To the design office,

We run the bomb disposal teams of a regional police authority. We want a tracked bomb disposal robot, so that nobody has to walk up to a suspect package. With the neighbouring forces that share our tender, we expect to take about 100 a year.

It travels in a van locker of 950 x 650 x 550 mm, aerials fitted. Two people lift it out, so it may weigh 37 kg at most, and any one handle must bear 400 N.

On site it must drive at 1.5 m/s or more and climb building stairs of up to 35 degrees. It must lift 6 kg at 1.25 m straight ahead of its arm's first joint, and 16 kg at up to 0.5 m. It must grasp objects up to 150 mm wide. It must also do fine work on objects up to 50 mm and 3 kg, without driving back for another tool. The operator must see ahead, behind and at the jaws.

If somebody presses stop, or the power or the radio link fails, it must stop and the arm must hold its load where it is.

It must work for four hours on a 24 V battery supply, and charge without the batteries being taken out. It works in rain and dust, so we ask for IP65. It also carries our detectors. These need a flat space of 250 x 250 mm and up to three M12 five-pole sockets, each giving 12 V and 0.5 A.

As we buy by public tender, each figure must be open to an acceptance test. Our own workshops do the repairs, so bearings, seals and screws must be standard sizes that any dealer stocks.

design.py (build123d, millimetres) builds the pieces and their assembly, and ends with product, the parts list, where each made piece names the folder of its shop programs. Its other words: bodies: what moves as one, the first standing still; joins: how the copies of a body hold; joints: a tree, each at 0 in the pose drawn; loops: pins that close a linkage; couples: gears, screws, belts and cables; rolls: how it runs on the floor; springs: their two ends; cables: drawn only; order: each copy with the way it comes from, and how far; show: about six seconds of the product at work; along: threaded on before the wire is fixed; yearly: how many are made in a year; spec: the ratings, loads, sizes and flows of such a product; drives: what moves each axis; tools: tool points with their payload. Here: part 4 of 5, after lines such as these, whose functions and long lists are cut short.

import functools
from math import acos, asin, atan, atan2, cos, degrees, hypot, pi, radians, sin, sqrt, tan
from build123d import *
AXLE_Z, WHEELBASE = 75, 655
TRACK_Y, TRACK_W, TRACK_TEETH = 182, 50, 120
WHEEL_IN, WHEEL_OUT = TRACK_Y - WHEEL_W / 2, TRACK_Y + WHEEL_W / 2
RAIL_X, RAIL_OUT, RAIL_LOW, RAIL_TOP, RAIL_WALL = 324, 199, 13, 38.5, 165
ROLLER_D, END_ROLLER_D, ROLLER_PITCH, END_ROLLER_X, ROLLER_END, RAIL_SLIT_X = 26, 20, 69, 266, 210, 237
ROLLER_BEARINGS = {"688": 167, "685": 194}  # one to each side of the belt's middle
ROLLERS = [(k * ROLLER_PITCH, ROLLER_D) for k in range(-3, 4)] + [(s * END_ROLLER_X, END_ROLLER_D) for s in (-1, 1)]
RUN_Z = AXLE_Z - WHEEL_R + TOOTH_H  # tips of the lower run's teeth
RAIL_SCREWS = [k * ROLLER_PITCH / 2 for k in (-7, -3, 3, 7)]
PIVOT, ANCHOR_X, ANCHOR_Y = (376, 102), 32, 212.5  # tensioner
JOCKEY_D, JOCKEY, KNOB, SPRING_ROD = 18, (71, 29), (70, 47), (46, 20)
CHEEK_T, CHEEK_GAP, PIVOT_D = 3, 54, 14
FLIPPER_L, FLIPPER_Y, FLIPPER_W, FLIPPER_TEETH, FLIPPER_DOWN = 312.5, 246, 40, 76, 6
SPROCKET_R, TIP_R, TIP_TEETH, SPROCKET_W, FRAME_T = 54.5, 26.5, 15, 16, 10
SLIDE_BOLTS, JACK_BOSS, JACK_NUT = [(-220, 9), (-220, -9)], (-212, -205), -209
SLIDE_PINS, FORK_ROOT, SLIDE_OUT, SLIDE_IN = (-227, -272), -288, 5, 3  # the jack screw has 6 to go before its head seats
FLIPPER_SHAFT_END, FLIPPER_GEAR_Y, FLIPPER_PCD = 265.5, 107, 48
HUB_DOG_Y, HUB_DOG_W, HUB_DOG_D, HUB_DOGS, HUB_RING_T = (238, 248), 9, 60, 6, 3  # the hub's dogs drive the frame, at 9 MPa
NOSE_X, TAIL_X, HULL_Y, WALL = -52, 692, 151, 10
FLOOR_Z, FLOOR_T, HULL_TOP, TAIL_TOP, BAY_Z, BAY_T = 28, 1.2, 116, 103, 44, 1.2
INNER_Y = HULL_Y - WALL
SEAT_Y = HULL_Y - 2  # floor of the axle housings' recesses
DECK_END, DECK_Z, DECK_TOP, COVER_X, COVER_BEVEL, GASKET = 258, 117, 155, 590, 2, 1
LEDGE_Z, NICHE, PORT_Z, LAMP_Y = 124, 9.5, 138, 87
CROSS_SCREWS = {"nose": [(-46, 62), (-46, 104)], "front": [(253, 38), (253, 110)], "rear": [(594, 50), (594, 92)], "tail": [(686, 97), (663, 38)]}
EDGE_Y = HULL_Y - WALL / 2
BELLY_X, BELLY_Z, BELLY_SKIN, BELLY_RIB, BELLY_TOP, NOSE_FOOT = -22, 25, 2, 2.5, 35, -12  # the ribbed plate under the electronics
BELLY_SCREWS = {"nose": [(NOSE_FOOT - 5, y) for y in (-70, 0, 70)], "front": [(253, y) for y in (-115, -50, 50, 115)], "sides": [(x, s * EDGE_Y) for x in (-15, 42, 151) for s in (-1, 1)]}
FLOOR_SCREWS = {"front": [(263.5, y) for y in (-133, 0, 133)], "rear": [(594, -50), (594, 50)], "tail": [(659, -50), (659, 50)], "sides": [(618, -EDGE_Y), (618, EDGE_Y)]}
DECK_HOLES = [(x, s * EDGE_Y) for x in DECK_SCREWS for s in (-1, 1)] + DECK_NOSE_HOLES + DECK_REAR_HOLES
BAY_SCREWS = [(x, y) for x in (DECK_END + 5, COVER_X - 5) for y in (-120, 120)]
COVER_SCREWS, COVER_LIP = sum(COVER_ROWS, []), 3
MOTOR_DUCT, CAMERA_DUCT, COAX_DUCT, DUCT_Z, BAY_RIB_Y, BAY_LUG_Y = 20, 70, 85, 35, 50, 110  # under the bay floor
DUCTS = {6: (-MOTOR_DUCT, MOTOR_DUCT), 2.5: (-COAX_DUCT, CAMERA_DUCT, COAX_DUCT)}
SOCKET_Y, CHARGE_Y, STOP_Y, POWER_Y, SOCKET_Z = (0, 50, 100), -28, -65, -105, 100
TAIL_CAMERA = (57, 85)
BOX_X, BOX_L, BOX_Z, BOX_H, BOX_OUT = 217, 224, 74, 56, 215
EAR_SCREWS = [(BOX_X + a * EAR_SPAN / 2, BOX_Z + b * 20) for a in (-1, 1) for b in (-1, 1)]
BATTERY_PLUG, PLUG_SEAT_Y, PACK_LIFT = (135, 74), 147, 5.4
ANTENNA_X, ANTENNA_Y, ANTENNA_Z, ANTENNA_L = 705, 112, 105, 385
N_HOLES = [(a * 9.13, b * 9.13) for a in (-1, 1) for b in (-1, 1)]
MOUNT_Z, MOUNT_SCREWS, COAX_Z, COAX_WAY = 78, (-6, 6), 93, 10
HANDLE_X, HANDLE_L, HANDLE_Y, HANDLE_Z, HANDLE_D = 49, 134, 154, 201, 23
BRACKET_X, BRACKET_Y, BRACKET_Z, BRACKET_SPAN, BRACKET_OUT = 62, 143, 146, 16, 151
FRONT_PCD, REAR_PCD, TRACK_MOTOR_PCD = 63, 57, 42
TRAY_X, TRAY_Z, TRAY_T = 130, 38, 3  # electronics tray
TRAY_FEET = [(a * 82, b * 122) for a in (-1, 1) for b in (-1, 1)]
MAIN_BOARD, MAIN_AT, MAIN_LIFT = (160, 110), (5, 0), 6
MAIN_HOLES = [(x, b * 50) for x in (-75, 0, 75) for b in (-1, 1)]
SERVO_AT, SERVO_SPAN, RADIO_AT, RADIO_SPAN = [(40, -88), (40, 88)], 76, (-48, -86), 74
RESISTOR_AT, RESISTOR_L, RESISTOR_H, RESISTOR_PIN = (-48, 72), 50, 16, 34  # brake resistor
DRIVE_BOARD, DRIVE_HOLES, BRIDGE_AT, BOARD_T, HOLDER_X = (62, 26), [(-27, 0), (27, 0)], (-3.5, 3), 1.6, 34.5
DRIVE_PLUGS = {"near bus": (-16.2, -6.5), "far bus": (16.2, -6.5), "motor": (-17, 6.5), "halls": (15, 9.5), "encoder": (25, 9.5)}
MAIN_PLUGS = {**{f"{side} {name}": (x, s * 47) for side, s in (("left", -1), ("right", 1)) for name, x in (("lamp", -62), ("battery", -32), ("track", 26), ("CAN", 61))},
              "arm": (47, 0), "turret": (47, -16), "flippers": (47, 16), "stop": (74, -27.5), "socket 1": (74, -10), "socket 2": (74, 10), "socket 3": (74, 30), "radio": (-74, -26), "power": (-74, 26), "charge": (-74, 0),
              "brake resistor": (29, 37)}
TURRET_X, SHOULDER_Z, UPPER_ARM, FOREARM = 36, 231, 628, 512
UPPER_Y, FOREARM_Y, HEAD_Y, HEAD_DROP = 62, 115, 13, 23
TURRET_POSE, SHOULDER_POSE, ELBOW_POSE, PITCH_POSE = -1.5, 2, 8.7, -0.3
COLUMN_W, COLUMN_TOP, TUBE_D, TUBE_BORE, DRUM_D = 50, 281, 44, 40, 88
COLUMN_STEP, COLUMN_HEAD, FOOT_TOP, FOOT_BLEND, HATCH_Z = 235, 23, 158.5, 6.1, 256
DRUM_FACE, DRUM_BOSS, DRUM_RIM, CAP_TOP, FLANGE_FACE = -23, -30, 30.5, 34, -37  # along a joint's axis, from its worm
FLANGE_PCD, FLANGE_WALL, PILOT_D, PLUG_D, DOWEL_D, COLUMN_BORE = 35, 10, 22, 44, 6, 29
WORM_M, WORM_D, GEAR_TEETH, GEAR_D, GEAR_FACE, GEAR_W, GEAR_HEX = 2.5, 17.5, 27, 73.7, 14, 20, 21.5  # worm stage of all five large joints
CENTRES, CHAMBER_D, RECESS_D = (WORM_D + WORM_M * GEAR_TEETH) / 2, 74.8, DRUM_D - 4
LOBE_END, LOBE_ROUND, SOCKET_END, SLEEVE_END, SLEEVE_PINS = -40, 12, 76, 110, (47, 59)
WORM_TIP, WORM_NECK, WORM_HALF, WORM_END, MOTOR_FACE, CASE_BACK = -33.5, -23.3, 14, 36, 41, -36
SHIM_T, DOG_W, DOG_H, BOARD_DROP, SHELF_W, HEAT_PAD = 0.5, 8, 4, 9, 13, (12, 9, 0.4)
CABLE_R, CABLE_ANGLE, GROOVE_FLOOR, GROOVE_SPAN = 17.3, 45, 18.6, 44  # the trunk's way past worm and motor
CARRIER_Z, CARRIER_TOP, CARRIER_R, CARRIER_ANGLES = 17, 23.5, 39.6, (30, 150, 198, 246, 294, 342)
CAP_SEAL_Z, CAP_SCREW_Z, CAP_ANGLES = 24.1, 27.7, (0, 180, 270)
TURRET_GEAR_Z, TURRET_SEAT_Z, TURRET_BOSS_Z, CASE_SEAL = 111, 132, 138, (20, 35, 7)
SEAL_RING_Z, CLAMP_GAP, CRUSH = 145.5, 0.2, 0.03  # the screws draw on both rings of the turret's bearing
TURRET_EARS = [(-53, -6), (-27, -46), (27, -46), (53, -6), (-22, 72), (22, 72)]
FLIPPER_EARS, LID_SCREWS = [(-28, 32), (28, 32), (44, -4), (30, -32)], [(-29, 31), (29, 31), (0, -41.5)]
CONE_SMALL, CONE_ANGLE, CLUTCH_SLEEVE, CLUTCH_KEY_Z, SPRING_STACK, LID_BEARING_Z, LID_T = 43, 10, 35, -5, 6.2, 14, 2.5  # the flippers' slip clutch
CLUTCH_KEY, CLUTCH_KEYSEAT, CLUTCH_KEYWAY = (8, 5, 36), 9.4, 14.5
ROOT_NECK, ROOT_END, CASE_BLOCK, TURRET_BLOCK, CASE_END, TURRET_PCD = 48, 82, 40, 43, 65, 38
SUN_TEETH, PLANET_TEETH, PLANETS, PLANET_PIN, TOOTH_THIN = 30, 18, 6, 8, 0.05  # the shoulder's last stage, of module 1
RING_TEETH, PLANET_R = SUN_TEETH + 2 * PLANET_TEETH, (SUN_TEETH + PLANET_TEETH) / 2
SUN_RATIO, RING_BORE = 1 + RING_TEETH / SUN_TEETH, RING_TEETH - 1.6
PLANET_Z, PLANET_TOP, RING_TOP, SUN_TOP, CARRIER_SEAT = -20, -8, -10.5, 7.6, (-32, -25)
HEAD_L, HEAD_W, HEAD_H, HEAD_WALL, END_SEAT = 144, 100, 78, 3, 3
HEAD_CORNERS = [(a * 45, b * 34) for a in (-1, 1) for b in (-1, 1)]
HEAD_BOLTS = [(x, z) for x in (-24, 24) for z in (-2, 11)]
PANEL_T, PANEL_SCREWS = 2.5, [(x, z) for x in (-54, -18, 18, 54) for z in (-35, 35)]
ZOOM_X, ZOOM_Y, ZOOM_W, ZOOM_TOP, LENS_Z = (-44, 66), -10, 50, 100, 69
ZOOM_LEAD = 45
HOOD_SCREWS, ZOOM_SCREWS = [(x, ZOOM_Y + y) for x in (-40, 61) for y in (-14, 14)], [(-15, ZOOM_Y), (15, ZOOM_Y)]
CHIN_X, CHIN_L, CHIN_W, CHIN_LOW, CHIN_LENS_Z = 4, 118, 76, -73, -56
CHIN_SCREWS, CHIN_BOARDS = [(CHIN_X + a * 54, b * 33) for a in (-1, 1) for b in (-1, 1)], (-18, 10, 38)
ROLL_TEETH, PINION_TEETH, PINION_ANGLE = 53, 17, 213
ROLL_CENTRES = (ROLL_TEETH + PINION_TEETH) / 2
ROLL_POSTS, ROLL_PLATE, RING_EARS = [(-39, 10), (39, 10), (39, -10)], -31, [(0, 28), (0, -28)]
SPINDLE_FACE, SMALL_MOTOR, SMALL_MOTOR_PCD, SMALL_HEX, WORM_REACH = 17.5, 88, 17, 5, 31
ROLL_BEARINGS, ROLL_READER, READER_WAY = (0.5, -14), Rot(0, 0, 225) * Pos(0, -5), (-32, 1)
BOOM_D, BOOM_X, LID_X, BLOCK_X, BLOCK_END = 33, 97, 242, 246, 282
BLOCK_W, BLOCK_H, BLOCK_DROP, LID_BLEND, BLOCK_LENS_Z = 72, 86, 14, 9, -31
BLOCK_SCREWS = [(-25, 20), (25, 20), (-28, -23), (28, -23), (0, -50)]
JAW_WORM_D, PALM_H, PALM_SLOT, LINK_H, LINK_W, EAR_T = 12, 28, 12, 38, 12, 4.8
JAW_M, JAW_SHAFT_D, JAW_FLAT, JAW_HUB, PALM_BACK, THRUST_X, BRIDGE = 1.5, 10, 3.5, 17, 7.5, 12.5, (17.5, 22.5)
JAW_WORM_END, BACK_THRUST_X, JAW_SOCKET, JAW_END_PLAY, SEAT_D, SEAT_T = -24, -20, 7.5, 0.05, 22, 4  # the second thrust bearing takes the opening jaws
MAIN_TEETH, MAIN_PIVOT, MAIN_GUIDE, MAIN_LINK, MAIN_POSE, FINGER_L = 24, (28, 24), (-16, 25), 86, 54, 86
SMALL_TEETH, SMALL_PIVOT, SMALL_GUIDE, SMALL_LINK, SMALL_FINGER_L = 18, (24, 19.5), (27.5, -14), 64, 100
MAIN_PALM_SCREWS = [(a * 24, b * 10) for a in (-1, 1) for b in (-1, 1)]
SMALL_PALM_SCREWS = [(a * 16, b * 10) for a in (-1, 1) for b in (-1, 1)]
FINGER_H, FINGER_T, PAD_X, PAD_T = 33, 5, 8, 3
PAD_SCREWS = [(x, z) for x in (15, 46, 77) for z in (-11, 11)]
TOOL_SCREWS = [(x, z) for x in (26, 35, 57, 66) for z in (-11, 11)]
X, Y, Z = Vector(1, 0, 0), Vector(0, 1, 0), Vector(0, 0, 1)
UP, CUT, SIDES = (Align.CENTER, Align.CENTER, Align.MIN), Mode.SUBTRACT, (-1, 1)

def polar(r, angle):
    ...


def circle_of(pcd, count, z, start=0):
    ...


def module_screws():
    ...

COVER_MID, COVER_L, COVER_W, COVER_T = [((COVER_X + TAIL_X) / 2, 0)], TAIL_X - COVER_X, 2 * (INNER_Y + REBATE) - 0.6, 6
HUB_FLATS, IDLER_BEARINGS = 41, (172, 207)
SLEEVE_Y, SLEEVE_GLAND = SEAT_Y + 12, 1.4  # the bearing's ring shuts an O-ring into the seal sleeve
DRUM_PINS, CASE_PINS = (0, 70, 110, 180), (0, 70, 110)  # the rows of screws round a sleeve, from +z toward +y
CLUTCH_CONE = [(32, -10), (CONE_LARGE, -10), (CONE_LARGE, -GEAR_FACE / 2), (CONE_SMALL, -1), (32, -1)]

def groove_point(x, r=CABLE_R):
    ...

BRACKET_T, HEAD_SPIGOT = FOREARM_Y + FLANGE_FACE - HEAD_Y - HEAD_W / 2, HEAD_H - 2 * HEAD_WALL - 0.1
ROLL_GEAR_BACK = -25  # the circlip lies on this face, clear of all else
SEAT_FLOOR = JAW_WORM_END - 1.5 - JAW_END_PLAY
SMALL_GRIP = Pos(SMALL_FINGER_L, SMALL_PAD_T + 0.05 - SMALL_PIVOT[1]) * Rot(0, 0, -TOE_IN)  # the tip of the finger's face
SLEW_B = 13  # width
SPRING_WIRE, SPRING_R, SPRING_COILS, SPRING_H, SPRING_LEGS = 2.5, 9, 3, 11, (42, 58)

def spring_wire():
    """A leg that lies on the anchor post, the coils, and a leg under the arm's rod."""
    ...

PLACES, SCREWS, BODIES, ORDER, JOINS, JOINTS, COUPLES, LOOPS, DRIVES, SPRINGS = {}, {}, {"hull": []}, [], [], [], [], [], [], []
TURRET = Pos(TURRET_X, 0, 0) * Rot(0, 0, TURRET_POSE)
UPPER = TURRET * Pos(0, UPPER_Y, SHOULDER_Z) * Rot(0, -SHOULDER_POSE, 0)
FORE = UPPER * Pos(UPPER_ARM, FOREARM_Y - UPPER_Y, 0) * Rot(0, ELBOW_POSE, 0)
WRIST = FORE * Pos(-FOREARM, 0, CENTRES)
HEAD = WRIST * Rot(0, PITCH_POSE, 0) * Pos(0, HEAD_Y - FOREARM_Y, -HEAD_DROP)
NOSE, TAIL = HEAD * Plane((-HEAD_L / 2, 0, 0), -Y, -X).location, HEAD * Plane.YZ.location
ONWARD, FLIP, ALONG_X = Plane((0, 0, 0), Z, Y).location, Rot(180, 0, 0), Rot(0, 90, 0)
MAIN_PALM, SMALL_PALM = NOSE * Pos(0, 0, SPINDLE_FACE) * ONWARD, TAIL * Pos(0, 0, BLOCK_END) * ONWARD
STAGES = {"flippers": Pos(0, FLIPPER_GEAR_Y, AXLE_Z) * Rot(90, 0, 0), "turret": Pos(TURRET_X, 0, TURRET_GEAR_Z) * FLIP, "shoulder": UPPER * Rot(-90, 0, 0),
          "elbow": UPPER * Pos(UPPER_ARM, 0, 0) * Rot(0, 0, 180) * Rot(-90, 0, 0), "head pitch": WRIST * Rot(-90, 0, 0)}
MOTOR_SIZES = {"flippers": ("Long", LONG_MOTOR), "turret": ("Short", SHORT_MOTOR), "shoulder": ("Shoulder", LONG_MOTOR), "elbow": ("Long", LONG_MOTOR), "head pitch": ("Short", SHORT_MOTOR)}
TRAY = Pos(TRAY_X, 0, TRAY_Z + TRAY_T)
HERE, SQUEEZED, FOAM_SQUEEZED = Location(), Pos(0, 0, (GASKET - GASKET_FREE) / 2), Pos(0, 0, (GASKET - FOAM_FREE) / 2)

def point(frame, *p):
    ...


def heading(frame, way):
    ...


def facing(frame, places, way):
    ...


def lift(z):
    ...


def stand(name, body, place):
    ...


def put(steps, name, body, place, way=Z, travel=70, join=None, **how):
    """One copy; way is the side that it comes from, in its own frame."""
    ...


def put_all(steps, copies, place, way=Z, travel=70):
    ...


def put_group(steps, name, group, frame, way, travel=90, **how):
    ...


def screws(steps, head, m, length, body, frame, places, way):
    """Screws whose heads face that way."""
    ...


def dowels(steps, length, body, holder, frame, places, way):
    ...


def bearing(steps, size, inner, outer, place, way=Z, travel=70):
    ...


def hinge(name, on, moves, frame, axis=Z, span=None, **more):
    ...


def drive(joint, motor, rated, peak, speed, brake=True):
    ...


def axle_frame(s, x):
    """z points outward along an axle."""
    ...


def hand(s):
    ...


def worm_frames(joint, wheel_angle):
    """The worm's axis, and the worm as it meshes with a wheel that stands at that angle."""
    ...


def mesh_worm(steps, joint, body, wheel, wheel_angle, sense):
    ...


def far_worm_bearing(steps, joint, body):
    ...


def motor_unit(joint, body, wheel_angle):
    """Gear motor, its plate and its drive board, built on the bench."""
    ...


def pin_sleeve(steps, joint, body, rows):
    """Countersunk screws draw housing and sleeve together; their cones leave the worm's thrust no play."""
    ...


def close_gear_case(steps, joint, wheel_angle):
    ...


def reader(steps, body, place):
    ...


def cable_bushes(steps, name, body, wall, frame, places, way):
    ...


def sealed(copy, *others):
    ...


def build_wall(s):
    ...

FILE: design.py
def build_hull():
    ORDER.append({"group": "right wall", "steps": build_wall(1)})
    ORDER.append({"put": ["@right wall"]})
    build_flipper_drive()
    nose, front, rear = put_all(ORDER, [stand(name, "hull", HERE) for name in ("Nose plate", "Front bulkhead", "Rear bulkhead")], HERE, -Z, 110)
    for wall, x, way in ((front, DECK_END - WALL, -X), (rear, COVER_X + 8, X)):
        for d, places in DUCTS.items():
            cable_bushes(ORDER, f"Cable seal {d}", "hull", wall, HERE, [(x, y, DUCT_Z) for y in places], way)
    tail = []
    for wall in (nose, front, rear, put(tail, "Tail plate", "hull", HERE)):
        sealed(wall, "Left side plate-1", "Right side plate-1", "Belly plate-1" if wall in (nose, front) else "Floor-1")
    sealed("Tail plate-1", *put_all(tail, [stand("Antenna mount", "hull", Pos(ANTENNA_X, s * ANTENNA_Y)) for s in SIDES], HERE, X))
    screws(tail, "countersunk", 4, 20, "hull", HERE, [(TAIL_X - WALL, s * ANTENNA_Y + u, MOUNT_Z) for s in SIDES for u in MOUNT_SCREWS], -X)
    for s in SIDES:
        top = Pos(ANTENNA_X, s * ANTENNA_Y, ANTENNA_Z)
        sealed(f"Antenna mount-{1 + (s > 0)}", put(tail, "Antenna socket", "hull", top))
        screws(tail, "cap", 3, 8, "hull", top * lift(2), N_HOLES, Z)
    put(tail, "Camera", "hull", Pos(TAIL_X + 1.5, *TAIL_CAMERA) * ALONG_X, join=["Tail plate-1", "glue"])  # thread sealant
    fasten = lambda s, *names: screws(ORDER, "countersunk", 4, 20, "hull", HERE, [(x, s * HULL_Y, z) for name in names for x, z in CROSS_SCREWS[name]], s * Y)
    fasten(1, "nose", "front", "rear")
    put_group(ORDER, "left wall", build_wall(-1), HERE, -Y, 160)
    fasten(-1, "nose", "front", "rear")
    put_group(ORDER, "tail", tail, HERE, X)  # last, since the track motors reach into its pocket
    for s in SIDES:
        fasten(s, "tail")
    put(ORDER, "Bay floor", "hull", lift(BAY_Z), travel=130)
    screws(ORDER, "button", 3, 8, "hull", lift(BAY_Z + BAY_T), BAY_SCREWS, Z)
    put_all(ORDER, [stand("Accessory socket", "hull", Pos(DECK_END, y, SOCKET_Z) * ALONG_X) for y in SOCKET_Y], HERE, X)
    put(ORDER, "Charge socket", "hull", Pos(DECK_END, CHARGE_Y, SOCKET_Z) * ALONG_X)
    put(ORDER, "Stop button", "hull", Pos(DECK_END, STOP_Y, SOCKET_Z) * ALONG_X)
    put(ORDER, "Power switch", "hull", Pos(DECK_END, POWER_Y, SOCKET_Z) * ALONG_X)


def fit_battery(s):
    """Box and pack are one module, which passes through the track's loop onto the plug in the side plate."""
    box, pod = Pos(BOX_X, s * HULL_Y, BOX_Z) * Rot(-90 * s, 0, 0), []
    shell = put(pod, "Battery box", "hull", box)
    put(pod, "Battery pack", "hull", box * lift(PACK_LIFT), -Z, join=[shell, "glue"])
    put(ORDER, "Box gasket", "hull", box * SQUEEZED)
    put_group(ORDER, f"{hand(s)} battery", pod, box, Z)
    screws(ORDER, "cap", 4, 10, "hull", HERE, [(x, s * (HULL_Y + GASKET + 4), z) for x, z in EAR_SCREWS], s * Y)


def build_flipper_drive():
    stage, shaft_frame, clutch, shaft, lid = STAGES["flippers"], axle_frame(-1, 0), [], [], []
    hub, stack = shaft_frame * lift(-FLIPPER_GEAR_Y), CLUTCH_CONE[0][1]
    far_worm_bearing(ORDER, "flippers", "hull")
    put(clutch, "Slip clutch hub", "flippers", hub)
    wheel = put(clutch, "Clutch wheel", "flippers", hub, -Z)
    put(clutch, "Slip clutch cone", "flippers", hub, -Z)
    put(clutch, "Disc spring", "flippers", hub * lift(stack) * FLIP)
    put(clutch, "Disc spring", "flippers", hub * lift(stack - SPRING_STACK), -Z)
    put(clutch, "Slip clutch nut", "flippers", hub * lift(stack - SPRING_STACK) * FLIP)
    put_group(ORDER, "clutch", clutch, stage, Z, 60)
    rod = put(shaft, "Flipper shaft", "flippers", shaft_frame)
    put(shaft, "Key 8x5x36", "flippers", hub * Pos(CLUTCH_KEYSEAT, 0, CLUTCH_KEY_Z), X)
    put_group(ORDER, "flipper shaft", shaft, stage, Z, 430)
    put(ORDER, "Clutch spacer", "flippers", hub, -Z, 160)
    cover = put(lid, "Gear case lid", "hull", stage)
    JOINS.append([bearing(lid, "6905", "flippers", "hull", stage * lift(LID_BEARING_Z), -Z)[1], cover, "press"])
    put_group(ORDER, "gear case lid", lid, stage, Z, 380)
    screws(ORDER, "button", 3, 8, "hull", stage * lift(TUBE_D / 2 + LID_T), LID_SCREWS, Z)
    sealed(cover, "Flipper gear case-1")
    put(ORDER, "Encoder ring 25", "flippers", shaft_frame * lift(INNER_Y - 2.8), travel=140, join=[rod, "glue"])
    hinge("flippers", "hull", "flippers", Pos(0, 0, AXLE_Z), Y, [-180 + FLIPPER_DOWN, 180 + FLIPPER_DOWN])
    mesh_worm(ORDER, "flippers", "hull", wheel, FLIPPER_DOWN, -1)
    drive("flippers", close_gear_case(ORDER, "flippers", FLIPPER_DOWN), 105, 120, 28)  # 6.7 N m at 128 rpm, worm 27 to 1 at 59%; the clutch slips at 120


def build_floor():
    floor, belly = [], []
    sheet = put(floor, "Floor", "hull", lift(FLOOR_Z - FLOOR_T))
    sealed(sheet, "Left side plate-1", "Right side plate-1")
    ribs = put_all(floor, [stand("Bay rib", "hull", Pos((DECK_END + COVER_X) / 2, s * BAY_RIB_Y, (FLOOR_Z + BAY_Z) / 2)) for s in SIDES], HERE)
    JOINS.extend([rib, sheet, "glue"] for rib in ribs)
    put_group(ORDER, "floor", floor, HERE, -Z)
    screws(ORDER, "button", 4, 8, "hull", lift(FLOOR_Z - FLOOR_T), sum(FLOOR_SCREWS.values(), []), -Z)
    sealed(put(belly, "Belly plate", "hull", HERE), "Left side plate-1", "Right side plate-1")
    put(belly, "Tray", "hull", TRAY * lift(-TRAY_T))
    screws(belly, "button", 4, 8, "hull", TRAY, TRAY_FEET, Z)
    put_all(belly, [*(stand("Track servo drive", "hull", TRAY * Pos(at)) for at in SERVO_AT), stand("Radio", "hull", TRAY * Pos(RADIO_AT)), stand("Brake resistor", "hull", TRAY * Pos(RESISTOR_AT))], HERE)
    screws(belly, "button", 3, 6, "hull", TRAY * lift(3), module_screws(), Z)
    board = TRAY * Pos(*MAIN_AT, MAIN_LIFT)
    put_all(belly, [stand("Board post", "hull", board * Pos(x, y, -MAIN_LIFT)) for x, y in MAIN_HOLES], HERE)
    put(belly, "Main board", "hull", board)
    screws(belly, "button", 3, 6, "hull", board * lift(BOARD_T), MAIN_HOLES, Z)
    put_group(ORDER, "belly", belly, HERE, -Z)
    screws(ORDER, "countersunk", 4, 10, "hull", lift(BELLY_Z), sum(BELLY_SCREWS.values(), []), -Z)
    for s in SIDES:
        frame, steps = Pos(RAIL_X, 0, 0) * Rot(0, 0, 90 - 90 * s), []
        rail = put(steps, "Roller rail", "hull", frame)
        axes = facing(frame, [(x, 0, RUN_Z + d / 2) for x, d in ROLLERS], Y)
        pins = put_all(steps, [stand("Roller pin", "hull", axis) for axis in axes], frame, Y)
        for k, (axis, pin, (_, d)) in enumerate(zip(axes, pins, ROLLERS), 1):
            name = f"{hand(s)} roller {k}"
            rings = [bearing(steps, size, "hull", name, axis * lift(y)) for size, y in ROLLER_BEARINGS.items()]
            wheel = put(steps, "Roller" if d == ROLLER_D else "End roller", name, axis)
            JOINS.extend([[pin, rail, "press"], *([ring, seat, "press"] for pair in rings for ring, seat in zip(pair, (pin, wheel)))])
            hinge(name, "hull", name, axis * lift(TRACK_Y))
        put_group(ORDER, f"{hand(s)} rail", steps, frame, Y)
        screws(ORDER, "cap", 4, 16, "hull", frame, [(u, EDGE_Y, RAIL_LOW + 6) for u in RAIL_SCREWS], -Z)


def build_wheels(s, track):
    """Fits one side's axles, and lays its two wheels into the track."""
    side, rear, front, unit, wheel, idler = hand(s), axle_frame(s, WHEELBASE), axle_frame(s, 0), [], [], []
    turning, idling, square = f"{side} drive wheel", f"{side} idler", Rot(0, 0, s * FLIPPER_DOWN)
    housing = put(unit, "Rear axle housing", "hull", rear * square)
    sealed(housing, f"{side.title()} side plate-1")
    put(unit, "Seal 25x40x7", "hull", rear * lift(180) * FLIP, -Z, join=[housing, "press"])
    for y in (SEAT_Y + 12, SEAT_Y):
        bearing(unit, "6004", turning, "hull", rear * lift(y), -Z)
    put(unit, "Rear axle", turning, rear)
    put(unit, "Circlip 20", turning, rear * lift(SEAT_Y - 1.25), -Z)
    put(unit, "Key 6x6x16", turning, rear * Pos(6.5, 0, 192), X)
    put(ORDER, "Key 4x4x14", turning, rear * Pos(3.5, 0, INNER_Y + 13), path=[heading(rear, 4 * X), heading(rear, 40 * Z)])
    put_group(ORDER, f"{side} axle", unit, rear, Z)
    screws(ORDER, "countersunk", 3, 12, "hull", rear * square, circle_of(REAR_PCD, 4, 155, 45), Z)
    driver = put(wheel, "Track wheel", turning, rear)
    put(wheel, "Rear hub", turning, rear, join=[driver, "glue"])
    put_group(track, f"{side} wheel", wheel, rear, Z)
    housing = put(ORDER, "Front axle housing", "hull", front * square, travel=130)
    sealed(housing, f"{side.title()} side plate-1")
    screws(ORDER, "countersunk", 3, 12, "hull", front * square, circle_of(FRONT_PCD, 4, 155), Z)
    JOINS.append([bearing(ORDER, "6005", "flippers", "hull", front * lift(SEAT_Y), travel=130)[1], housing, "press"])
    put(ORDER, "Seal 30x47x7", "hull", front * lift(169) * FLIP, -Z, 130, [housing, "press"])
    put(ORDER, "Sleeve O-ring", "flippers", front * lift(SLEEVE_Y + SLEEVE_GLAND / 2), travel=130)
    put(ORDER, "Seal sleeve", "flippers", front, travel=130)
    hub = put(idler, "Idler hub", idling, front)
    follower, outer = (put(idler, name, idling, front, join=[hub, "glue"]) for name in ("Track wheel", "Drive sprocket"))
    for y, way in zip(IDLER_BEARINGS, (-Z, Z)):
        JOINS.append([bearing(idler, "6805", "flippers", idling, front * lift(y), way)[1], hub, "press"])
        if way == -Z:
            put(idler, "Idler spacer", "flippers", front)
    put_group(track, f"{side} idler", idler, front, Z)
    hinge(f"{side} track", "hull", turning, rear * lift(TRACK_Y), -s * Z)
    hinge(idling, "hull", idling, front * lift(TRACK_Y), -s * Z)
    return follower, driver, outer


def lay_belt(steps, kind, body, place):
    cords = put(steps, f"{kind} belt cords", body, place)
    return put(steps, f"{kind} belt", body, place, join=[cords, "overmould"])


def build_track(s):
    """The loose wheels are laid into the slack belt, drawn apart, and pushed onto both axles with it."""
    side, track, rear = hand(s), [], axle_frame(s, WHEELBASE)
    band = lay_belt(track, "Main", "hull", Pos(WHEELBASE, s * TRACK_Y, AXLE_Z) * Rot(90, 0, 0))
    *wheels, outer_sprocket = build_wheels(s, track)
    arm, frame = f"{side} tensioner", Pos(PIVOT[0], s * TRACK_Y, PIVOT[1]) * Rot(90, 0, 0)
    rods, out = (JOCKEY, SPRING_ROD), -s * Z

    def cheek(k):
        """The cheek on the frame's side k, with its knob."""
        steps, face = [], k * (CHEEK_GAP / 2 + CHEEK_T)
        put(steps, "Tensioner cheek", arm, frame * lift(min(face, face - k * CHEEK_T)))
        put(steps, "Guide knob", arm, facing(frame, [(*KNOB, face)], k * Z)[0])
        screws(steps, "button", 3, 10, arm, frame, [(*KNOB, face - k * CHEEK_T)], -k * Z)
        return steps, [(*at, face) for at in rods]

    inner, heads = cheek(s)
    put_all(inner, [stand("Tensioner rod", arm, frame * Pos(at)) for at in rods], frame, out)
    screws(inner, "button", 4, 10, arm, frame, heads, -out)
    put_group(ORDER, f"{side} inner cheek", inner, frame, out)
    put_all(ORDER, [stand("Tensioner roller", arm, frame), stand("Jockey roller", arm, frame * Pos(JOCKEY))], frame, out)
    coil = frame * lift(-s * 16.5 - SPRING_H / 2)
    spring = put(ORDER, "Tensioner spring", "hull", coil, out)
    SPRINGS.append({"copy": spring, **{end: [body, point(coil, spring_wire() @ t)] for end, body, t in (("from", "hull", 0), ("to", arm, 1))}})
    put_group(ORDER, f"{side} track", track, frame, out, 130)
    put(ORDER, "Wheel washer", f"{side} drive wheel", rear * lift(WHEEL_OUT - 2))
    screws(ORDER, "button", 6, 12, f"{side} drive wheel", rear, [(0, 0, WHEEL_OUT)], Z)
    COUPLES.append({"follows": f"{side} idler", "drive": f"{side} track", "between": wheels, "belt": band})
    outer, heads = cheek(-s)
    put_group(ORDER, f"{side} outer cheek", outer, frame, out)
    screws(ORDER, "button", 4, 10, arm, frame, heads, out)
    plate = Pos(PIVOT[0], s * ANCHOR_Y, PIVOT[1]) * Rot(-90 * s, 0, 0)
    put(ORDER, "Tensioner plate", "hull", plate)
    screws(ORDER, "button", 4, 10, "hull", plate * lift(CHEEK_T), [(0, 0), (ANCHOR_X, 0)], Z)
    hinge(arm, "hull", arm, frame, -Z, [0, 2])  # from the new belt, which is taut, it gives way as far as the anchor post; it lifts a worn one, 14 degrees for 1 of stretch
    return outer_sprocket


def build_flipper(s, sprocket_copy):
    side, front, steps, loop = hand(s), axle_frame(s, 0), [], []
    frame = front * lift(FLIPPER_Y)
    tip = frame * Pos(-FLIPPER_L, 0, 0)
    put(steps, "Flipper frame", "flippers", frame)
    put(steps, "Flipper hub", "flippers", front, -Z)
    put(steps, "Hub ring", "flippers", front * lift(HUB_DOG_Y[1]))
    screws(steps, "countersunk", 3, 12, "flippers", front, circle_of(FLIPPER_PCD, HUB_DOGS, HUB_DOG_Y[1] + HUB_RING_T), Z)
    put(steps, "Nut M4", "flippers", frame * Plane((JACK_NUT, 0, 0), Z, -X).location, X)
    screws(steps, "hexagon", 4, 25, "flippers", frame, [(SLIDE_PINS[0] + DOWEL_D / 2 + 25, 0, 0)], X)
    steps[-1] = {"put": steps[-1]["put"], "path": [heading(frame, 20 * X), heading(frame, 40 * Z)]}
    slide = put(steps, "Tip slide", "flippers", frame, -X, 90)
    dowels(steps, FRAME_T, "flippers", slide, frame, [(x, 0, -FRAME_T / 2) for x in SLIDE_PINS], Z)
    screws(steps, "button", 4, 16, "flippers", frame * lift(FRAME_T / 2), SLIDE_BOLTS, Z)
    put_all(steps, [stand("Nut M4", "flippers", p) for p in facing(frame * lift(-FRAME_T / 2), SLIDE_BOLTS, -Z)], frame, -Z)
    put(steps, "Tip axle", "flippers", tip)
    followers = []
    for k, name in ((-1, f"{side} inner tip wheel"), (1, f"{side} outer tip wheel")):
        axis, wheel = tip * Rot(90 - 90 * k, 0, 0), []
        put(steps, "Tip spacer", "flippers", axis * lift(FRAME_T / 2))
        followers.append((name, put(wheel, "Tip wheel", name, axis * Rot(0, 0, 180) * lift(6))))
        JOINS.append([bearing(wheel, "6001", "flippers", name, axis * lift(15))[1], followers[-1][1], "glue"])
        put_group(steps, name, wheel, axis, Z)
        put(steps, "Tip washer", "flippers", axis * lift(23))
        screws(steps, "button", 6, 12, "flippers", axis, [(0, 0, 24.6)], Z)
        hinge(name, "flippers", name, axis * lift(19), -s * k * Z)
    put_group(ORDER, f"{side} flipper", steps, front, Z)
    band = lay_belt(loop, "Flipper", "flippers", frame)
    put_group(ORDER, f"{side} flipper belt", loop, frame, Z, 130)  # with the tip slide drawn in
    name, wheel = f"{side} flipper wheel", []
    followers.append((name, put(wheel, "Flipper wheel", name, frame * lift(6))))
    for z in (13, 6):
        JOINS.append([bearing(wheel, "6806", "flippers", name, frame * lift(z), -Z)[1], followers[-1][1], "glue"])
    put_group(ORDER, name, wheel, front, Z)
    put(ORDER, "Axle cap", "flippers", front * Rot(0, 0, 30 + s * FLIPPER_DOWN))  # run up until the shaft's end play is gone
    hinge(name, "flippers", name, frame * lift(13), -s * Z)
    COUPLES.extend({"follows": name, "drive": f"{side} idler", "between": [copy, sprocket_copy], "belt": band} for name, copy in followers)


def build_deck():
    steps, stage, case, post = [], STAGES["turret"], [], []
    out = stage * Rot(0, 0, -TURRET_POSE)
    deck = put(steps, "Deck", "hull", HERE)
    for x, way in ((NOSE_X + NICHE - 1, -X), (DECK_END - NICHE + 1, X)):
        put(steps, "Camera", "hull", facing(HERE, [(x, 0, PORT_Z)], way)[0], join=[deck, "glue"])  # thread sealant keeps it upright and tight
    put_all(steps, [stand("Lamp", "hull", p) for p in facing(HERE, [(NOSE_X + NICHE - 0.5, s * LAMP_Y, PORT_Z) for s in SIDES], -X)], HERE, -X)
    for s in SIDES:
        frame, handle = Pos(BRACKET_X, 0, 0) * Rot(0, 0, 90 - 90 * s), []
        bracket = put(handle, "Handle bracket", "hull", frame)
        put(handle, "Handle", "hull", Pos(HANDLE_X, s * HANDLE_Y, HANDLE_Z) * ALONG_X, -X, join=[bracket, "weld"])  # TIG
        put_group(steps, f"{hand(s)} handle", handle, frame, Y)
        screws(steps, "button", 5, 16, "hull", frame, [(u * BRACKET_SPAN / 2, BRACKET_OUT, BRACKET_Z) for u in SIDES], Y)
    put(steps, "Seal 60x72x8", "hull", Pos(TURRET_X, 0, DECK_TOP) * FLIP, -Z, join=[deck, "press"])
    column = put(post, "Column", "turret", TURRET)
    put(post, "Seal ring", "turret", TURRET, -Z, join=[column, "press"])
    put(post, "Column cover", "turret", TURRET * Pos(-COLUMN_HEAD, 0, HATCH_Z) * Plane.YZ.location, -Z, join=[column, "glue"])
    put_group(steps, "column", post, TURRET, Z)
    put(steps, "Turret shim", "hull", TURRET * lift(TURRET_SEAT_Z + SLEW_B - CRUSH), -Z)  # picked so that the gear case presses the outer ring's halves together
    bearing(steps, "turret", "turret", "hull", TURRET * lift(TURRET_SEAT_Z), -Z)
    shaft = put(steps, "Turret shaft", "turret", out)
    screws(steps, "cap", 5, 16, "turret", out, circle_of(TURRET_PCD, 6, -16), Z)
    housing = put(case, "Turret gear case", "hull", stage)
    far_worm_bearing(case, "turret", "hull")
    wheel = put(case, "Worm wheel", "turret", out, -Z)
    hinge("turret", "hull", "turret", TURRET * lift(TURRET_BOSS_Z), Z, [-170 - TURRET_POSE, 170 - TURRET_POSE])
    mesh_worm(case, "turret", "hull", wheel, -TURRET_POSE, -1)
    motor = close_gear_case(case, "turret", -TURRET_POSE)
    put_group(steps, "turret case", case, stage, Z, 60)  # the wheel slides onto the shaft's hexagon
    screws(steps, "cap", 6, 20, "hull", stage * lift(TURRET_GEAR_Z - TURRET_BOSS_Z + 11), TURRET_EARS, Z)
    put(steps, "Circlip 20", "turret", out * lift(10.05))
    put(steps, "Seal 20x35x7", "hull", stage * lift(TUBE_D / 2) * FLIP, -Z, join=[housing, "press"])  # keeps the grease in the case
    put(steps, "Encoder ring 20", "turret", out * lift(22.5), join=[shaft, "glue"])
    reader(steps, "hull", stage * lift(TUBE_D / 2))
    drive("turret", motor, 62, 94, 27)  # 4 N m at 125 rpm, worm 27 to 1 at 59%
    put(ORDER, "Deck gasket", "hull", lift(HULL_TOP) * SQUEEZED)
    put_group(ORDER, "deck", steps, HERE, Z)
    screws(ORDER, "cap", 4, 16, "hull", lift(LEDGE_Z), DECK_HOLES, Z)
    put(ORDER, "Cover gasket", "hull", lift(TAIL_TOP) * FOAM_SQUEEZED)
    put(ORDER, "Rear cover", "hull", lift(TAIL_TOP + GASKET))
    screws(ORDER, "countersunk", 3, 12, "hull", lift(TAIL_TOP + GASKET + COVER_T), COVER_SCREWS, Z)


def wheel_turn(joint, angle):
    """Where a joint's worm wheel stands when its output stands at that angle."""
    return 180 / SUN_TEETH + SUN_RATIO * angle if joint == "shoulder" else angle


def plain_output(steps, joint, carrier, output, angle):
    stage, out = STAGES[joint], STAGES[joint] * Rot(0, 0, angle)
    housing = put(steps, "Joint housing", carrier, stage)
    far_worm_bearing(steps, joint, carrier)
    put(steps, "Seal 28x40x7", carrier, stage * lift(DRUM_BOSS + 0.5), -Z, join=[housing, "press"])
    JOINS.append([bearing(steps, "6005", output, carrier, stage * lift(-22))[1], housing, "press"])
    shaft = put(steps, "Joint shaft", output, out, -Z)
    dowels(steps, 14, output, shaft, out, circle_of(FLANGE_PCD, 2, FLANGE_FACE + 6, 90), -Z)
    return shaft, put(steps, "Worm wheel", output, out)


def planetary_output(steps, joint, carrier, output, angle):
    stage, hub, middle, sun_joint = STAGES[joint], [], [], joint + " sun"
    out, spun = (stage * Rot(0, 0, a) for a in (angle, wheel_turn(joint, angle)))
    housing = put(steps, "Shoulder housing", carrier, stage)
    far_worm_bearing(steps, joint, carrier)
    put(steps, "Seal 45x52x4", carrier, stage * lift(FLANGE_FACE + 0.7), -Z, join=[housing, "press"])
    JOINS.append([bearing(steps, "6809", output, carrier, stage * lift(CARRIER_SEAT[0]))[1], housing, "press"])
    ring = put(steps, "Ring gear", carrier, stage, join=[housing, "glue"])  # on its lobes, with retaining compound
    plate = put(hub, "Planet carrier", output, out)
    spindle = put(hub, "Shoulder spindle", output, out, -Z, join=[plate, "press"])
    dowels(hub, 14, output, plate, out, circle_of(FLANGE_PCD, 2, FLANGE_FACE + 6, 90), -Z)
    put_group(steps, "planet carrier", hub, stage, Z)
    planets = []
    for k in range(PLANETS):
        name, unit, a = f"{joint} planet {k + 1}", [], angle + 360 * k / PLANETS
        pin = stage * Rot(0, 0, a) * Pos(PLANET_R, 0) * Rot(0, 0, -a * RING_TEETH / PLANET_TEETH)
        planets.append(put(unit, "Planet gear", name, pin))
        put(unit, "Planet bush", name, pin * lift(PLANET_Z), join=[planets[-1], "press"])
        put_group(steps, name, unit, stage, Z)
        hinge(name, output, name, pin * lift((PLANET_Z + PLANET_TOP) / 2), -Z)
        COUPLES.append({"follows": name, "drive": joint, "ratio": RING_TEETH / PLANET_TEETH, "between": [planets[-1], ring], "planet": True})
    sun = put(middle, "Sun gear", sun_joint, spun)
    for z, way in ((PLANET_Z + 0.5, -Z), (SUN_TOP - 10.5, Z)):
        put(middle, "Sun bush", sun_joint, spun * lift(z), way, join=[sun, "press"])
    wheel = put(middle, "Shoulder wheel", sun_joint, spun, join=[sun, "glue"])  # on its spline, with retaining compound
    put_group(steps, sun_joint, middle, stage, Z)
    put(steps, "Sun washer", output, out * lift(SUN_TOP + 0.1))
    put(steps, "Circlip 20", output, out * lift(GEAR_W / 2 - 1.25))
    hinge(sun_joint, output, sun_joint, stage, -Z)
    COUPLES.append({"follows": sun_joint, "drive": joint + " planet 1", "ratio": -PLANET_TEETH / SUN_TEETH, "between": [sun, planets[0]]})
    return spindle, wheel


def build_joint(joint, carrier, output, angle, sense):
    """A drum on the bench; carrier has its housing and output its shaft, which stands at that angle."""
    stage, steps, cap = STAGES[joint], [], []
    out = stage * Rot(0, 0, angle)
    shaft, wheel = (planetary_output if joint == "shoulder" else plain_output)(steps, joint, carrier, output, angle)
    bearing(steps, "6004", output, carrier, stage * lift(GEAR_W / 2))
    put(steps, "Circlip 20", output, out * lift(22.05))
    put(steps, "Bearing carrier", carrier, stage)
    screws(steps, "cap", 2.5, 8, carrier, stage, [(*polar(CARRIER_R, a), CARRIER_Z + 2.5) for a in CARRIER_ANGLES], Z)
    put(steps, "Encoder ring 20", output, out * lift(CARRIER_TOP), join=[shaft, "glue"])
    reader(steps, carrier, stage * lift(CARRIER_TOP))
    put(cap, "Joint cap", carrier, stage)
    put(cap, "Cap O-ring", carrier, stage * lift(CAP_SEAL_Z), -Z)
    put_group(steps, joint + " cap", cap, stage, Z)
    for a in CAP_ANGLES:
        screws(steps, "set", 2, 3, carrier, stage, [(*polar(DRUM_D / 2, a), CAP_SCREW_Z)], Vector(polar(1, a)))
    mesh_worm(steps, joint, carrier, wheel, wheel_turn(joint, angle), sense)
    return steps


def build_link(name, body, place, ends):
    """A tube with a bonded sleeve at each end that holds a joint. The motor goes onto its drum and is plugged up in the open; then both slide into the tube."""
    steps = []
    pipe = put(steps, name, body, place)
    for joint, output, angle, sense, rating in ends:
        put(steps, "Motor sleeve", body, worm_frames(joint, 0)[0], -Z, join=[pipe, "glue"])
        unit, motor = motor_unit(joint, body, wheel_turn(joint, angle))
        drum = build_joint(joint, body, output, angle, sense)
        put_group(drum, joint + " motor", unit, STAGES[joint], X)
        put(steps, "Socket O-ring", body, worm_frames(joint, 0)[0] * lift(SOCKET_END - 0.7), -Z)
        put_group(steps, joint + " drum", drum, STAGES[joint], -X, 210)
        pin_sleeve(steps, joint, body, DRUM_PINS)
        drive(joint, motor, *rating)
    return steps, pipe


def bolt_flange(joint, angle, body, holder, plug_z):
    out = STAGES[joint] * Rot(0, 0, angle)
    screws(ORDER, "cap", 5, 16, body, out, circle_of(FLANGE_PCD, 6, FLANGE_FACE - FLANGE_WALL), -Z)
    put(ORDER, "Access plug", body, out * lift(plug_z) * FLIP, join=[holder, "press"])


def build_arm():
    # The encoders end these ranges and the turret's. The controller keeps the arm off the hull and, while the upper arm is down, the elbow off the antennas,
    # and it pitches the head past -130 only with the main jaws shut. From the encoders, its tilt sensor and the load (6 kg, unless the shoulder's current shows another)
    # it keeps the centre of gravity 30 inside the footing of tracks and lowered flippers, which shortens the reach when the turret is turned aside, and straight ahead while the flippers are up.
    # With more than 6 kg it also keeps the elbow at least 100 ahead of the shoulder
    hinge("shoulder", "turret", "upper arm", UPPER, -Y, [-SHOULDER_POSE, 180 - SHOULDER_POSE])
    hinge("elbow", "upper arm", "forearm", STAGES["elbow"], -Z, [-ELBOW_POSE, 180 - ELBOW_POSE])
    hinge("head pitch", "forearm", "head", WRIST, Y, [-180, 180])
    # The gear motors give 4.2 (5.7 peak), 6.7 (9) and 4 (6) N m to worms of 27 to 1, and the shoulder's planets add 3.2 to 1 at 93%.
    # 6 kg on the level, straight arm asks 165 of the shoulder: 3.5 of its motor, 4.3 from rest
    upper, _ = build_link("Upper arm tube", "upper arm", UPPER * Pos(SOCKET_END, 0, -CENTRES) * ALONG_X,
                          [("shoulder", "turret", SHOULDER_POSE, 1, (191, 254, 14)), ("elbow", "forearm", -ELBOW_POSE, -1, (105, 141, 28))])
    put_group(ORDER, "upper arm", upper, UPPER, Y, 20)
    bolt_flange("shoulder", SHOULDER_POSE, "turret", "Column-1", -UPPER_Y - COLUMN_W / 2 - 4)
    fore, pipe = build_link("Forearm tube", "forearm", FORE * Pos(SOCKET_END - FOREARM, 0, 0) * ALONG_X, [("head pitch", "head", PITCH_POSE, 1, (62, 94, 27))])
    root = put(fore, "Forearm root", "forearm", FORE, X, join=[pipe, "glue"])
    put_group(ORDER, "forearm", fore, FORE, Y)
    bolt_flange("elbow", -ELBOW_POSE, "forearm", root, UPPER_Y - FOREARM_Y - TUBE_D / 2)


def pinned(steps, name, body, place, grip, clip):
    put(steps, name, body, place, travel=50)
    put(steps, f"E-clip {clip}", body, place * lift(-grip / 2 - 0.83), -X, 15)


def build_gripper(steps, size, base, frame, teeth, pivot, guide, length, pose, span, rating):
    """Worm, two wheels and two parallelograms on a palm."""
    kind, body = size.lower(), []
    jaws, rotor = f"{kind} jaws", f"{kind} jaw worm"
    axis = frame * Pos(pivot[0], 0, 0) * ALONG_X
    spun, face = axis * Rot(0, 0, -teeth * (pose + 90)), frame * ONWARD.inverse() * lift(pivot[0] - WORM_REACH)
    motor = put_all(steps, [stand("Small gear motor", base, face * FLIP), stand("Small gear motor shaft", rotor, spun * lift(-WORM_REACH) * FLIP)], face, -Z)
    sealed(motor[0], steps[0]["put"][0])
    screws(steps, "cap", 2, 6, base, face, circle_of(SMALL_MOTOR_PCD, 3, 3), Z)
    put(steps, "Thrust seat", base, face * lift(WORM_REACH))
    put_all(steps, [stand("Back thrust bearing shaft ring", rotor, axis * lift(JAW_WORM_END)), stand("Back thrust bearing housing ring", base, axis * lift(SEAT_FLOOR))], axis)
    worm = put(steps, "Jaw worm", rotor, spun)  # it floats on the motor's hexagon, so no thrust reaches the motor
    put_all(steps, [stand("Thrust bearing shaft ring", rotor, axis * lift(THRUST_X)), stand("Thrust bearing housing ring", base, axis * lift(BRIDGE[0] - 1.5))], axis)
    piece = put(body, f"{size} palm", base, frame)
    put(body, "Worm bush", base, axis * lift(BRIDGE[0]), -Z, join=[piece, "press"])
    put_group(steps, f"{kind} palm", body, frame, X)
    if size == "Main":
        screws(steps, "countersunk", 3, 12, base, frame, [(-5, y, z) for y, z in MAIN_PALM_SCREWS], -X)
    else:
        screws(steps, "cap", 3, 14, base, frame, [(pivot[0] - WORM_REACH, y, z) for y, z in SMALL_PALM_SCREWS], -X)
    hinge(rotor, base, rotor, axis)
    drive(jaws, motor, *rating)  # the jaws find their zero by shutting
    for s, letter in ((1, "A"), (-1, "B")):
        crank, rocker, finger = (f"{kind} {part} {letter}" for part in ("drive link", "guide link", "finger"))
        link, follower = (frame * Pos(pivot[0] + x, s * (pivot[1] + y)) * Rot(0, 0, s * pose) for x, y in ((0, 0), guide))
        tip, end, built = frame * Rot(90 - 90 * s, 0, 0) * Pos(pivot) * Pos(polar(length, pose)), Pos(length, 0), []
        wheel = put(steps, f"{size} jaw wheel", crank, link * Rot(0, 0, 90 / teeth), Vector(polar(1, s * (90 - pose) - 90 / teeth)))
        jaw = put(built, f"{size} finger", finger, tip)
        if size == "Main":
            put(steps, "Drive link", crank, link, X)
            put(steps, "Guide link", rocker, follower * Rot(90 - 90 * s, 0, 0), X)
            put(built, "Main pad", finger, tip * Pos(0, -FINGER_T) * Rot(90, 0, 0))
            screws(built, "cap", 2, 6, finger, tip, [(x, -FINGER_T - 0.9, z) for x, z in PAD_SCREWS], -Y)
            screws(built, "cap", 3, 4, finger, tip, [(x, 0, z) for x, z in TOOL_SCREWS], Y)
        else:
            put_all(steps, [stand("Drive bar", crank, link * lift(k * (LINK_H - EAR_T) / 2)) for k in SIDES], link, X)
            put(steps, "Guide bar", rocker, follower, X)
            put(built, "Small pad", finger, tip * SMALL_GRIP * Rot(90, 0, 0), join=[jaw, "glue"])
        put_group(steps, finger, built, tip, X)
        pin, grip = ("Link pin", LINK_H) if size == "Main" else ("Guide pin", PALM_H)
        pinned(steps, "Jaw shaft", crank, link, LINK_H, 6)
        pinned(steps, "Link pin", finger, link * end, LINK_H, 4)
        pinned(steps, pin, base, follower * Rot(0, 0, 180), grip, 4)
        pinned(steps, pin, finger, follower * end, grip, 4)
        hinge(jaws if s > 0 else crank, base, crank, link, s * Z, span)
        hinge(rocker, base, rocker, follower, s * Z)
        hinge(finger, crank, finger, link * end, -s * Z)
        LOOPS.append({"between": [rocker, finger], "at": point(follower, length, 0), "axis": heading(frame, Z)})
        COUPLES.append({"follows": rotor, "drive": jaws, "ratio": -teeth, "between": [worm, wheel]} if s > 0 else {"follows": crank, "drive": rotor, "ratio": -1 / teeth, "between": [wheel, worm]})

def build_roll_unit():
    steps, spindle, plate = [], [], []
    nose = put(steps, "Head nose", "head", NOSE)
    for z, way in zip(ROLL_BEARINGS, (Z, -Z)):
        JOINS.append([bearing(steps, "6806", "hand", "head", NOSE * lift(z), way)[1], nose, "press"])
    put(steps, "Seal 35x42x4", "head", NOSE * lift(8), join=[nose, "press"])
    hinge("wrist", "head", "hand", NOSE)
    put(spindle, "Roll spindle", "hand", NOSE)
    # 3.4 N m at 40 rpm, worm 24 to 1 at 44% under a dry-film lubricant: 200 N a jaw, 250 at the peak
    build_gripper(spindle, "Main", "hand", MAIN_PALM, MAIN_TEETH, MAIN_PIVOT, MAIN_GUIDE, MAIN_LINK, MAIN_POSE, [-64.7, 5], (35, 43, 10))
    put_group(steps, "main gripper", spindle, NOSE, Z)
    put(steps, "Key 4x4x8", "hand", NOSE * Pos(12.5, 0, -19), X)
    wheel = put(steps, "Roll gear", "hand", NOSE, -Z)
    put(steps, "Circlip 30", "hand", NOSE * lift(ROLL_GEAR_BACK - 1.55), -Z)
    put(steps, "Encoder ring 42", "hand", NOSE * lift(-26.5), -Z, join=[wheel, "glue"])
    axis = NOSE * Rot(0, 0, PINION_ANGLE) * Pos(ROLL_CENTRES, 0)
    spun = axis * Rot(0, 0, 180 + (180 + PINION_ANGLE * ROLL_TEETH) / PINION_TEETH)
    put(plate, "Roll plate", "head", NOSE * lift(ROLL_PLATE))
    reader(plate, "head", NOSE * lift(ROLL_PLATE + 3) * ROLL_READER)
    back = lift(ROLL_PLATE) * FLIP
    motor = put_all(plate, [stand("Small gear motor", "head", axis * back), stand("Small gear motor shaft", "roll pinion", spun * back)], NOSE, -Z)
    screws(plate, "cap", 2, 6, "head", axis, circle_of(SMALL_MOTOR_PCD, 3, ROLL_PLATE + 2), Z)
    pinion = put(plate, "Roll pinion", "roll pinion", spun, join=[motor[1], "glue"])  # on its hexagon, with retaining compound
    put_all(steps, [stand("Roll post", "head", NOSE * Pos(at) * FLIP) for at in ROLL_POSTS], NOSE, -Z)
    put_group(steps, "roll motor", plate, NOSE, -Z)
    screws(steps, "button", 3, 8, "head", NOSE * lift(ROLL_PLATE), ROLL_POSTS, -Z)
    ring = put_all(steps, [stand("Slip ring stator", "head", NOSE * back), stand("Slip ring rotor", "hand", NOSE * back)], NOSE, -Z, 90)
    JOINS.append([ring[1], "Small gear motor-1", "glue"])
    screws(steps, "button", 3, 6, "head", NOSE * lift(ROLL_PLATE - 3), RING_EARS, -Z)
    hinge("roll pinion", "head", "roll pinion", axis * lift(ROLL_PLATE))
    COUPLES.append({"follows": "roll pinion", "drive": "wrist", "ratio": -ROLL_TEETH / PINION_TEETH, "between": [pinion, wheel]})
    drive("wrist", motor, 10, 12.5, 75)  # 3.4 N m, spur gears 53 to 17
    return steps


def build_head():
    steps, boom, hood, chin, small = [], [], [], [], []
    bracket = HEAD * Pos(0, HEAD_W / 2 + BRACKET_T, HEAD_DROP) * Rot(90, 0, 0)
    put(ORDER, "Head bracket", "head", bracket)
    screws(ORDER, "cap", 5, 12, "head", bracket, circle_of(FLANGE_PCD, 6, 6), Z)
    case = put(steps, "Head box", "head", HEAD)
    for at, way in (((0, HEAD_W / 2, HEAD_DROP), Y), ((ZOOM_LEAD, ZOOM_Y, HEAD_H / 2 - HEAD_WALL), -Z)):
        cable_bushes(steps, "Cable bush", "head", case, HEAD, [at], way)
    put(steps, "Zoom camera", "head", HEAD)
    shell, lens = put(hood, "Camera hood", "head", HEAD), facing(HEAD, [(ZOOM_X[0], ZOOM_Y, LENS_Z)], -X)[0]
    bezel = put(hood, "Lens bezel", "head", lens, join=[shell, "glue"])
    put(hood, "Lens glass", "head", lens * lift(8), join=[bezel, "glue"])
    put_group(steps, "camera hood", hood, HEAD, Z)
    screws(steps, "button", 3, 8, "head", HEAD * lift(HEAD_H / 2 - HEAD_WALL), HOOD_SCREWS + ZOOM_SCREWS, -Z)
    roll_unit = build_roll_unit()
    tail = put(boom, "Head tail", "head", TAIL * lift(HEAD_L / 2))
    pipe = put(boom, "Boom tube", "head", TAIL * lift(BOOM_X), join=[tail, "glue"])
    put(boom, "Block lid", "head", TAIL, join=[pipe, "glue"])
    put(small, "Gripper block", "head", TAIL)
    put(small, "Camera", "head", TAIL * Pos(0, BLOCK_LENS_Z, BLOCK_END + 1.5), join=["Gripper block-1", "glue"])  # thread sealant
    # the same gear motor, held by its current limit to 70 N a jaw; the last 0.7 degrees squeeze the pads
    build_gripper(small, "Small", "head", SMALL_PALM, SMALL_TEETH, SMALL_PIVOT, SMALL_GUIDE, SMALL_LINK, 0, [-0.7, 26], (9, 14, 13))
    put_group(boom, "small gripper", small, TAIL, Z)
    screws(boom, "countersunk", 3, 10, "head", TAIL * lift(LID_X), BLOCK_SCREWS, -Z)
    put_group(steps, "boom", boom, TAIL, Z)
    screws(steps, "cap", 4, 12, "head", TAIL * lift(HEAD_L / 2 + END_SEAT), HEAD_CORNERS, Z)
    box, front = put(chin, "Chin box", "head", HEAD), HEAD * Plane((CHIN_X - CHIN_L / 2 - 5, 0, CHIN_LENS_Z), -Y, -X).location
    put(chin, "Camera", "head", front * lift(-3.5), join=[box, "glue"])  # thread sealant
    put(chin, "Chin window", "head", front, join=[box, "glue"])
    put_all(chin, [stand("Drive board", "head", HEAD * Pos(x, 0, CHIN_LOW + 7) * Rot(0, 0, 90)) for x in CHIN_BOARDS], HEAD)
    screws(chin, "cap", 2.5, 5, "head", HEAD, [(x + v, u, CHIN_LOW + 7 + BOARD_T) for x in CHIN_BOARDS for u, v in DRIVE_HOLES], Z)
    put_group(steps, "chin", chin, HEAD, -Z)
    screws(steps, "countersunk", 3, 40, "head", HEAD * lift(CHIN_LOW), CHIN_SCREWS, -Z)
    put_group(ORDER, "head", steps, HEAD, -Y)
    screws(ORDER, "cap", 5, 16, "head", HEAD, [(x, HEAD_W / 2 - HEAD_WALL, z) for x, z in HEAD_BOLTS], -Y)
    put_group(ORDER, "roll unit", roll_unit, NOSE, Z, 120)
    screws(ORDER, "cap", 4, 12, "head", NOSE * lift(END_SEAT), HEAD_CORNERS, Z)
    panel = HEAD * Pos(0, -HEAD_W / 2) * Rot(90, 0, 0)
    put(ORDER, "Panel gasket", "head", panel * FOAM_SQUEEZED)
    put(ORDER, "Head panel", "head", panel * lift(GASKET))
    screws(ORDER, "countersunk", 3, 8, "head", panel * lift(GASKET + PANEL_T), PANEL_SCREWS, Z)
    sealed(case, shell, tail, box, "Head nose-1", "Head bracket-1")
    sealed("Block lid-1", "Gripper block-1")


def lay_out():
    build_hull()
    build_floor()
    build_deck()
    for s in SIDES:
        build_flipper(s, build_track(s))
        fit_battery(s)
    build_arm()
    build_head()
    put_all(ORDER, [stand("Antenna", "hull", Pos(ANTENNA_X, s * ANTENNA_Y, ANTENNA_Z)) for s in SIDES], HERE)


lay_out()

# ---- Cables
# Each is one sheath round all its cores, supply and return, and is drawn without its plug
# The trunk is flat, 2.4 x 11: six PTFE cores of AWG 20, a standby pair of AWG 26, a CAN pair and an Ethernet pair, in a braid. It has 250 of slack in each tube, to be plugged outside it

CABLES = []


def cable(d, colour, *runs):
    """Straight runs of (body, frame, points), with their corners rounded to a little over three diameters."""
    way, through = [(body, Vector(point(frame, *p))) for body, frame, points in runs for p in points], []
    for k, ((first, a), (second, b)) in enumerate(zip(way, way[1:])):
        along, bends = (b - a).normalized(), (k > 0, k < len(way) - 2)
        ease = along * min(3.2 * d, (b - a).length / max(sum(bends), 1))
        for body, p in ((first, a + ease * bends[0]), (second, b - ease * bends[1])):
            if not through or (p - Vector(through[-1][1])).length > 0.5:
                through.append([body, [round(v, 2) for v in p], [round(v, 3) for v in along]])
    CABLES.append({"d": d, "finish": f"{colour} rubber", "through": through})


def main_plug(name, height):
    """Down onto a plug of the main board."""
    x, y = TRAY_X + MAIN_AT[0] + MAIN_PLUGS[name][0], MAIN_PLUGS[name][1]
    return [(x, y, height), (x, y, TRAY_Z + TRAY_T + MAIN_LIFT + BOARD_T)]


def drive_plug(name, *lead_in):
    x, y = DRIVE_PLUGS[name]
    return [*((x + u, y + v, z) for u, v, z in lead_in), (x, y, BOARD_T)]


def board_frame(joint):
    return STAGES[joint] * Pos(MOTOR_FACE + MOTOR_SIZES[joint][1] + HOLDER_X, CENTRES, -BOARD_DROP)


def backward(*runs):
    return [(body, frame, points[::-1]) for body, frame, points in runs[::-1]]


def in_groove(joint, aside):
    """Along the groove and the motor's side, to the motor's tail."""
    u, v = polar(aside, CABLE_ANGLE)
    return [(x, y + u, z + v) for x, y, z in map(groove_point, (12, MOTOR_FACE + MOTOR_SIZES[joint][1] + 12))]


def through_drum(joint, carrier, output):
    """The trunk from a joint's flange through its hollow shaft, under its cap and past its motor to its drive board."""
    spiral = [(*polar(r, a), z) for r, a, z in ((-4.5, 195, 28.3), (26, 190, 28.3), (32, 160, 28), (32, 120, 27), (31.5, 88, 27))]
    return [(output, STAGES[joint], [(*spiral[0][:2], FLANGE_FACE)]), (carrier, STAGES[joint], spiral + in_groove(joint, 0)), (carrier, board_frame(joint), drive_plug("near bus"))]


def wire_joints():
    for joint, body in (("flippers", "hull"), ("turret", "hull"), ("shoulder", "upper arm"), ("elbow", "upper arm"), ("head pitch", "forearm")):
        board = board_frame(joint)
        cable(3, "black", (body, board, [(-HOLDER_X, 1, 13), (-HOLDER_X + 8, 1, 13), *drive_plug("motor", (-2, 0, 21))]))
        cable(1.3, "grey", (body, board, [(-HOLDER_X, -1.5, 14.5), (0, -1.5, 14.5), *drive_plug("halls", (0, 0, 14.5))]))
        if body != "hull":
            under_cap = [(10, -26, 25), *((*polar(r, a), z) for r, a, z in ((31, -30, 25), (31, 15, 25), (34, 50, 25), (35, 85, 25), (34, 85, 14.5)))]
            cable(1.3, "grey", (body, STAGES[joint], under_cap + in_groove(joint, 2.5)), (body, board, drive_plug("encoder", (-12, -6, 22), (0, 0, 18))))
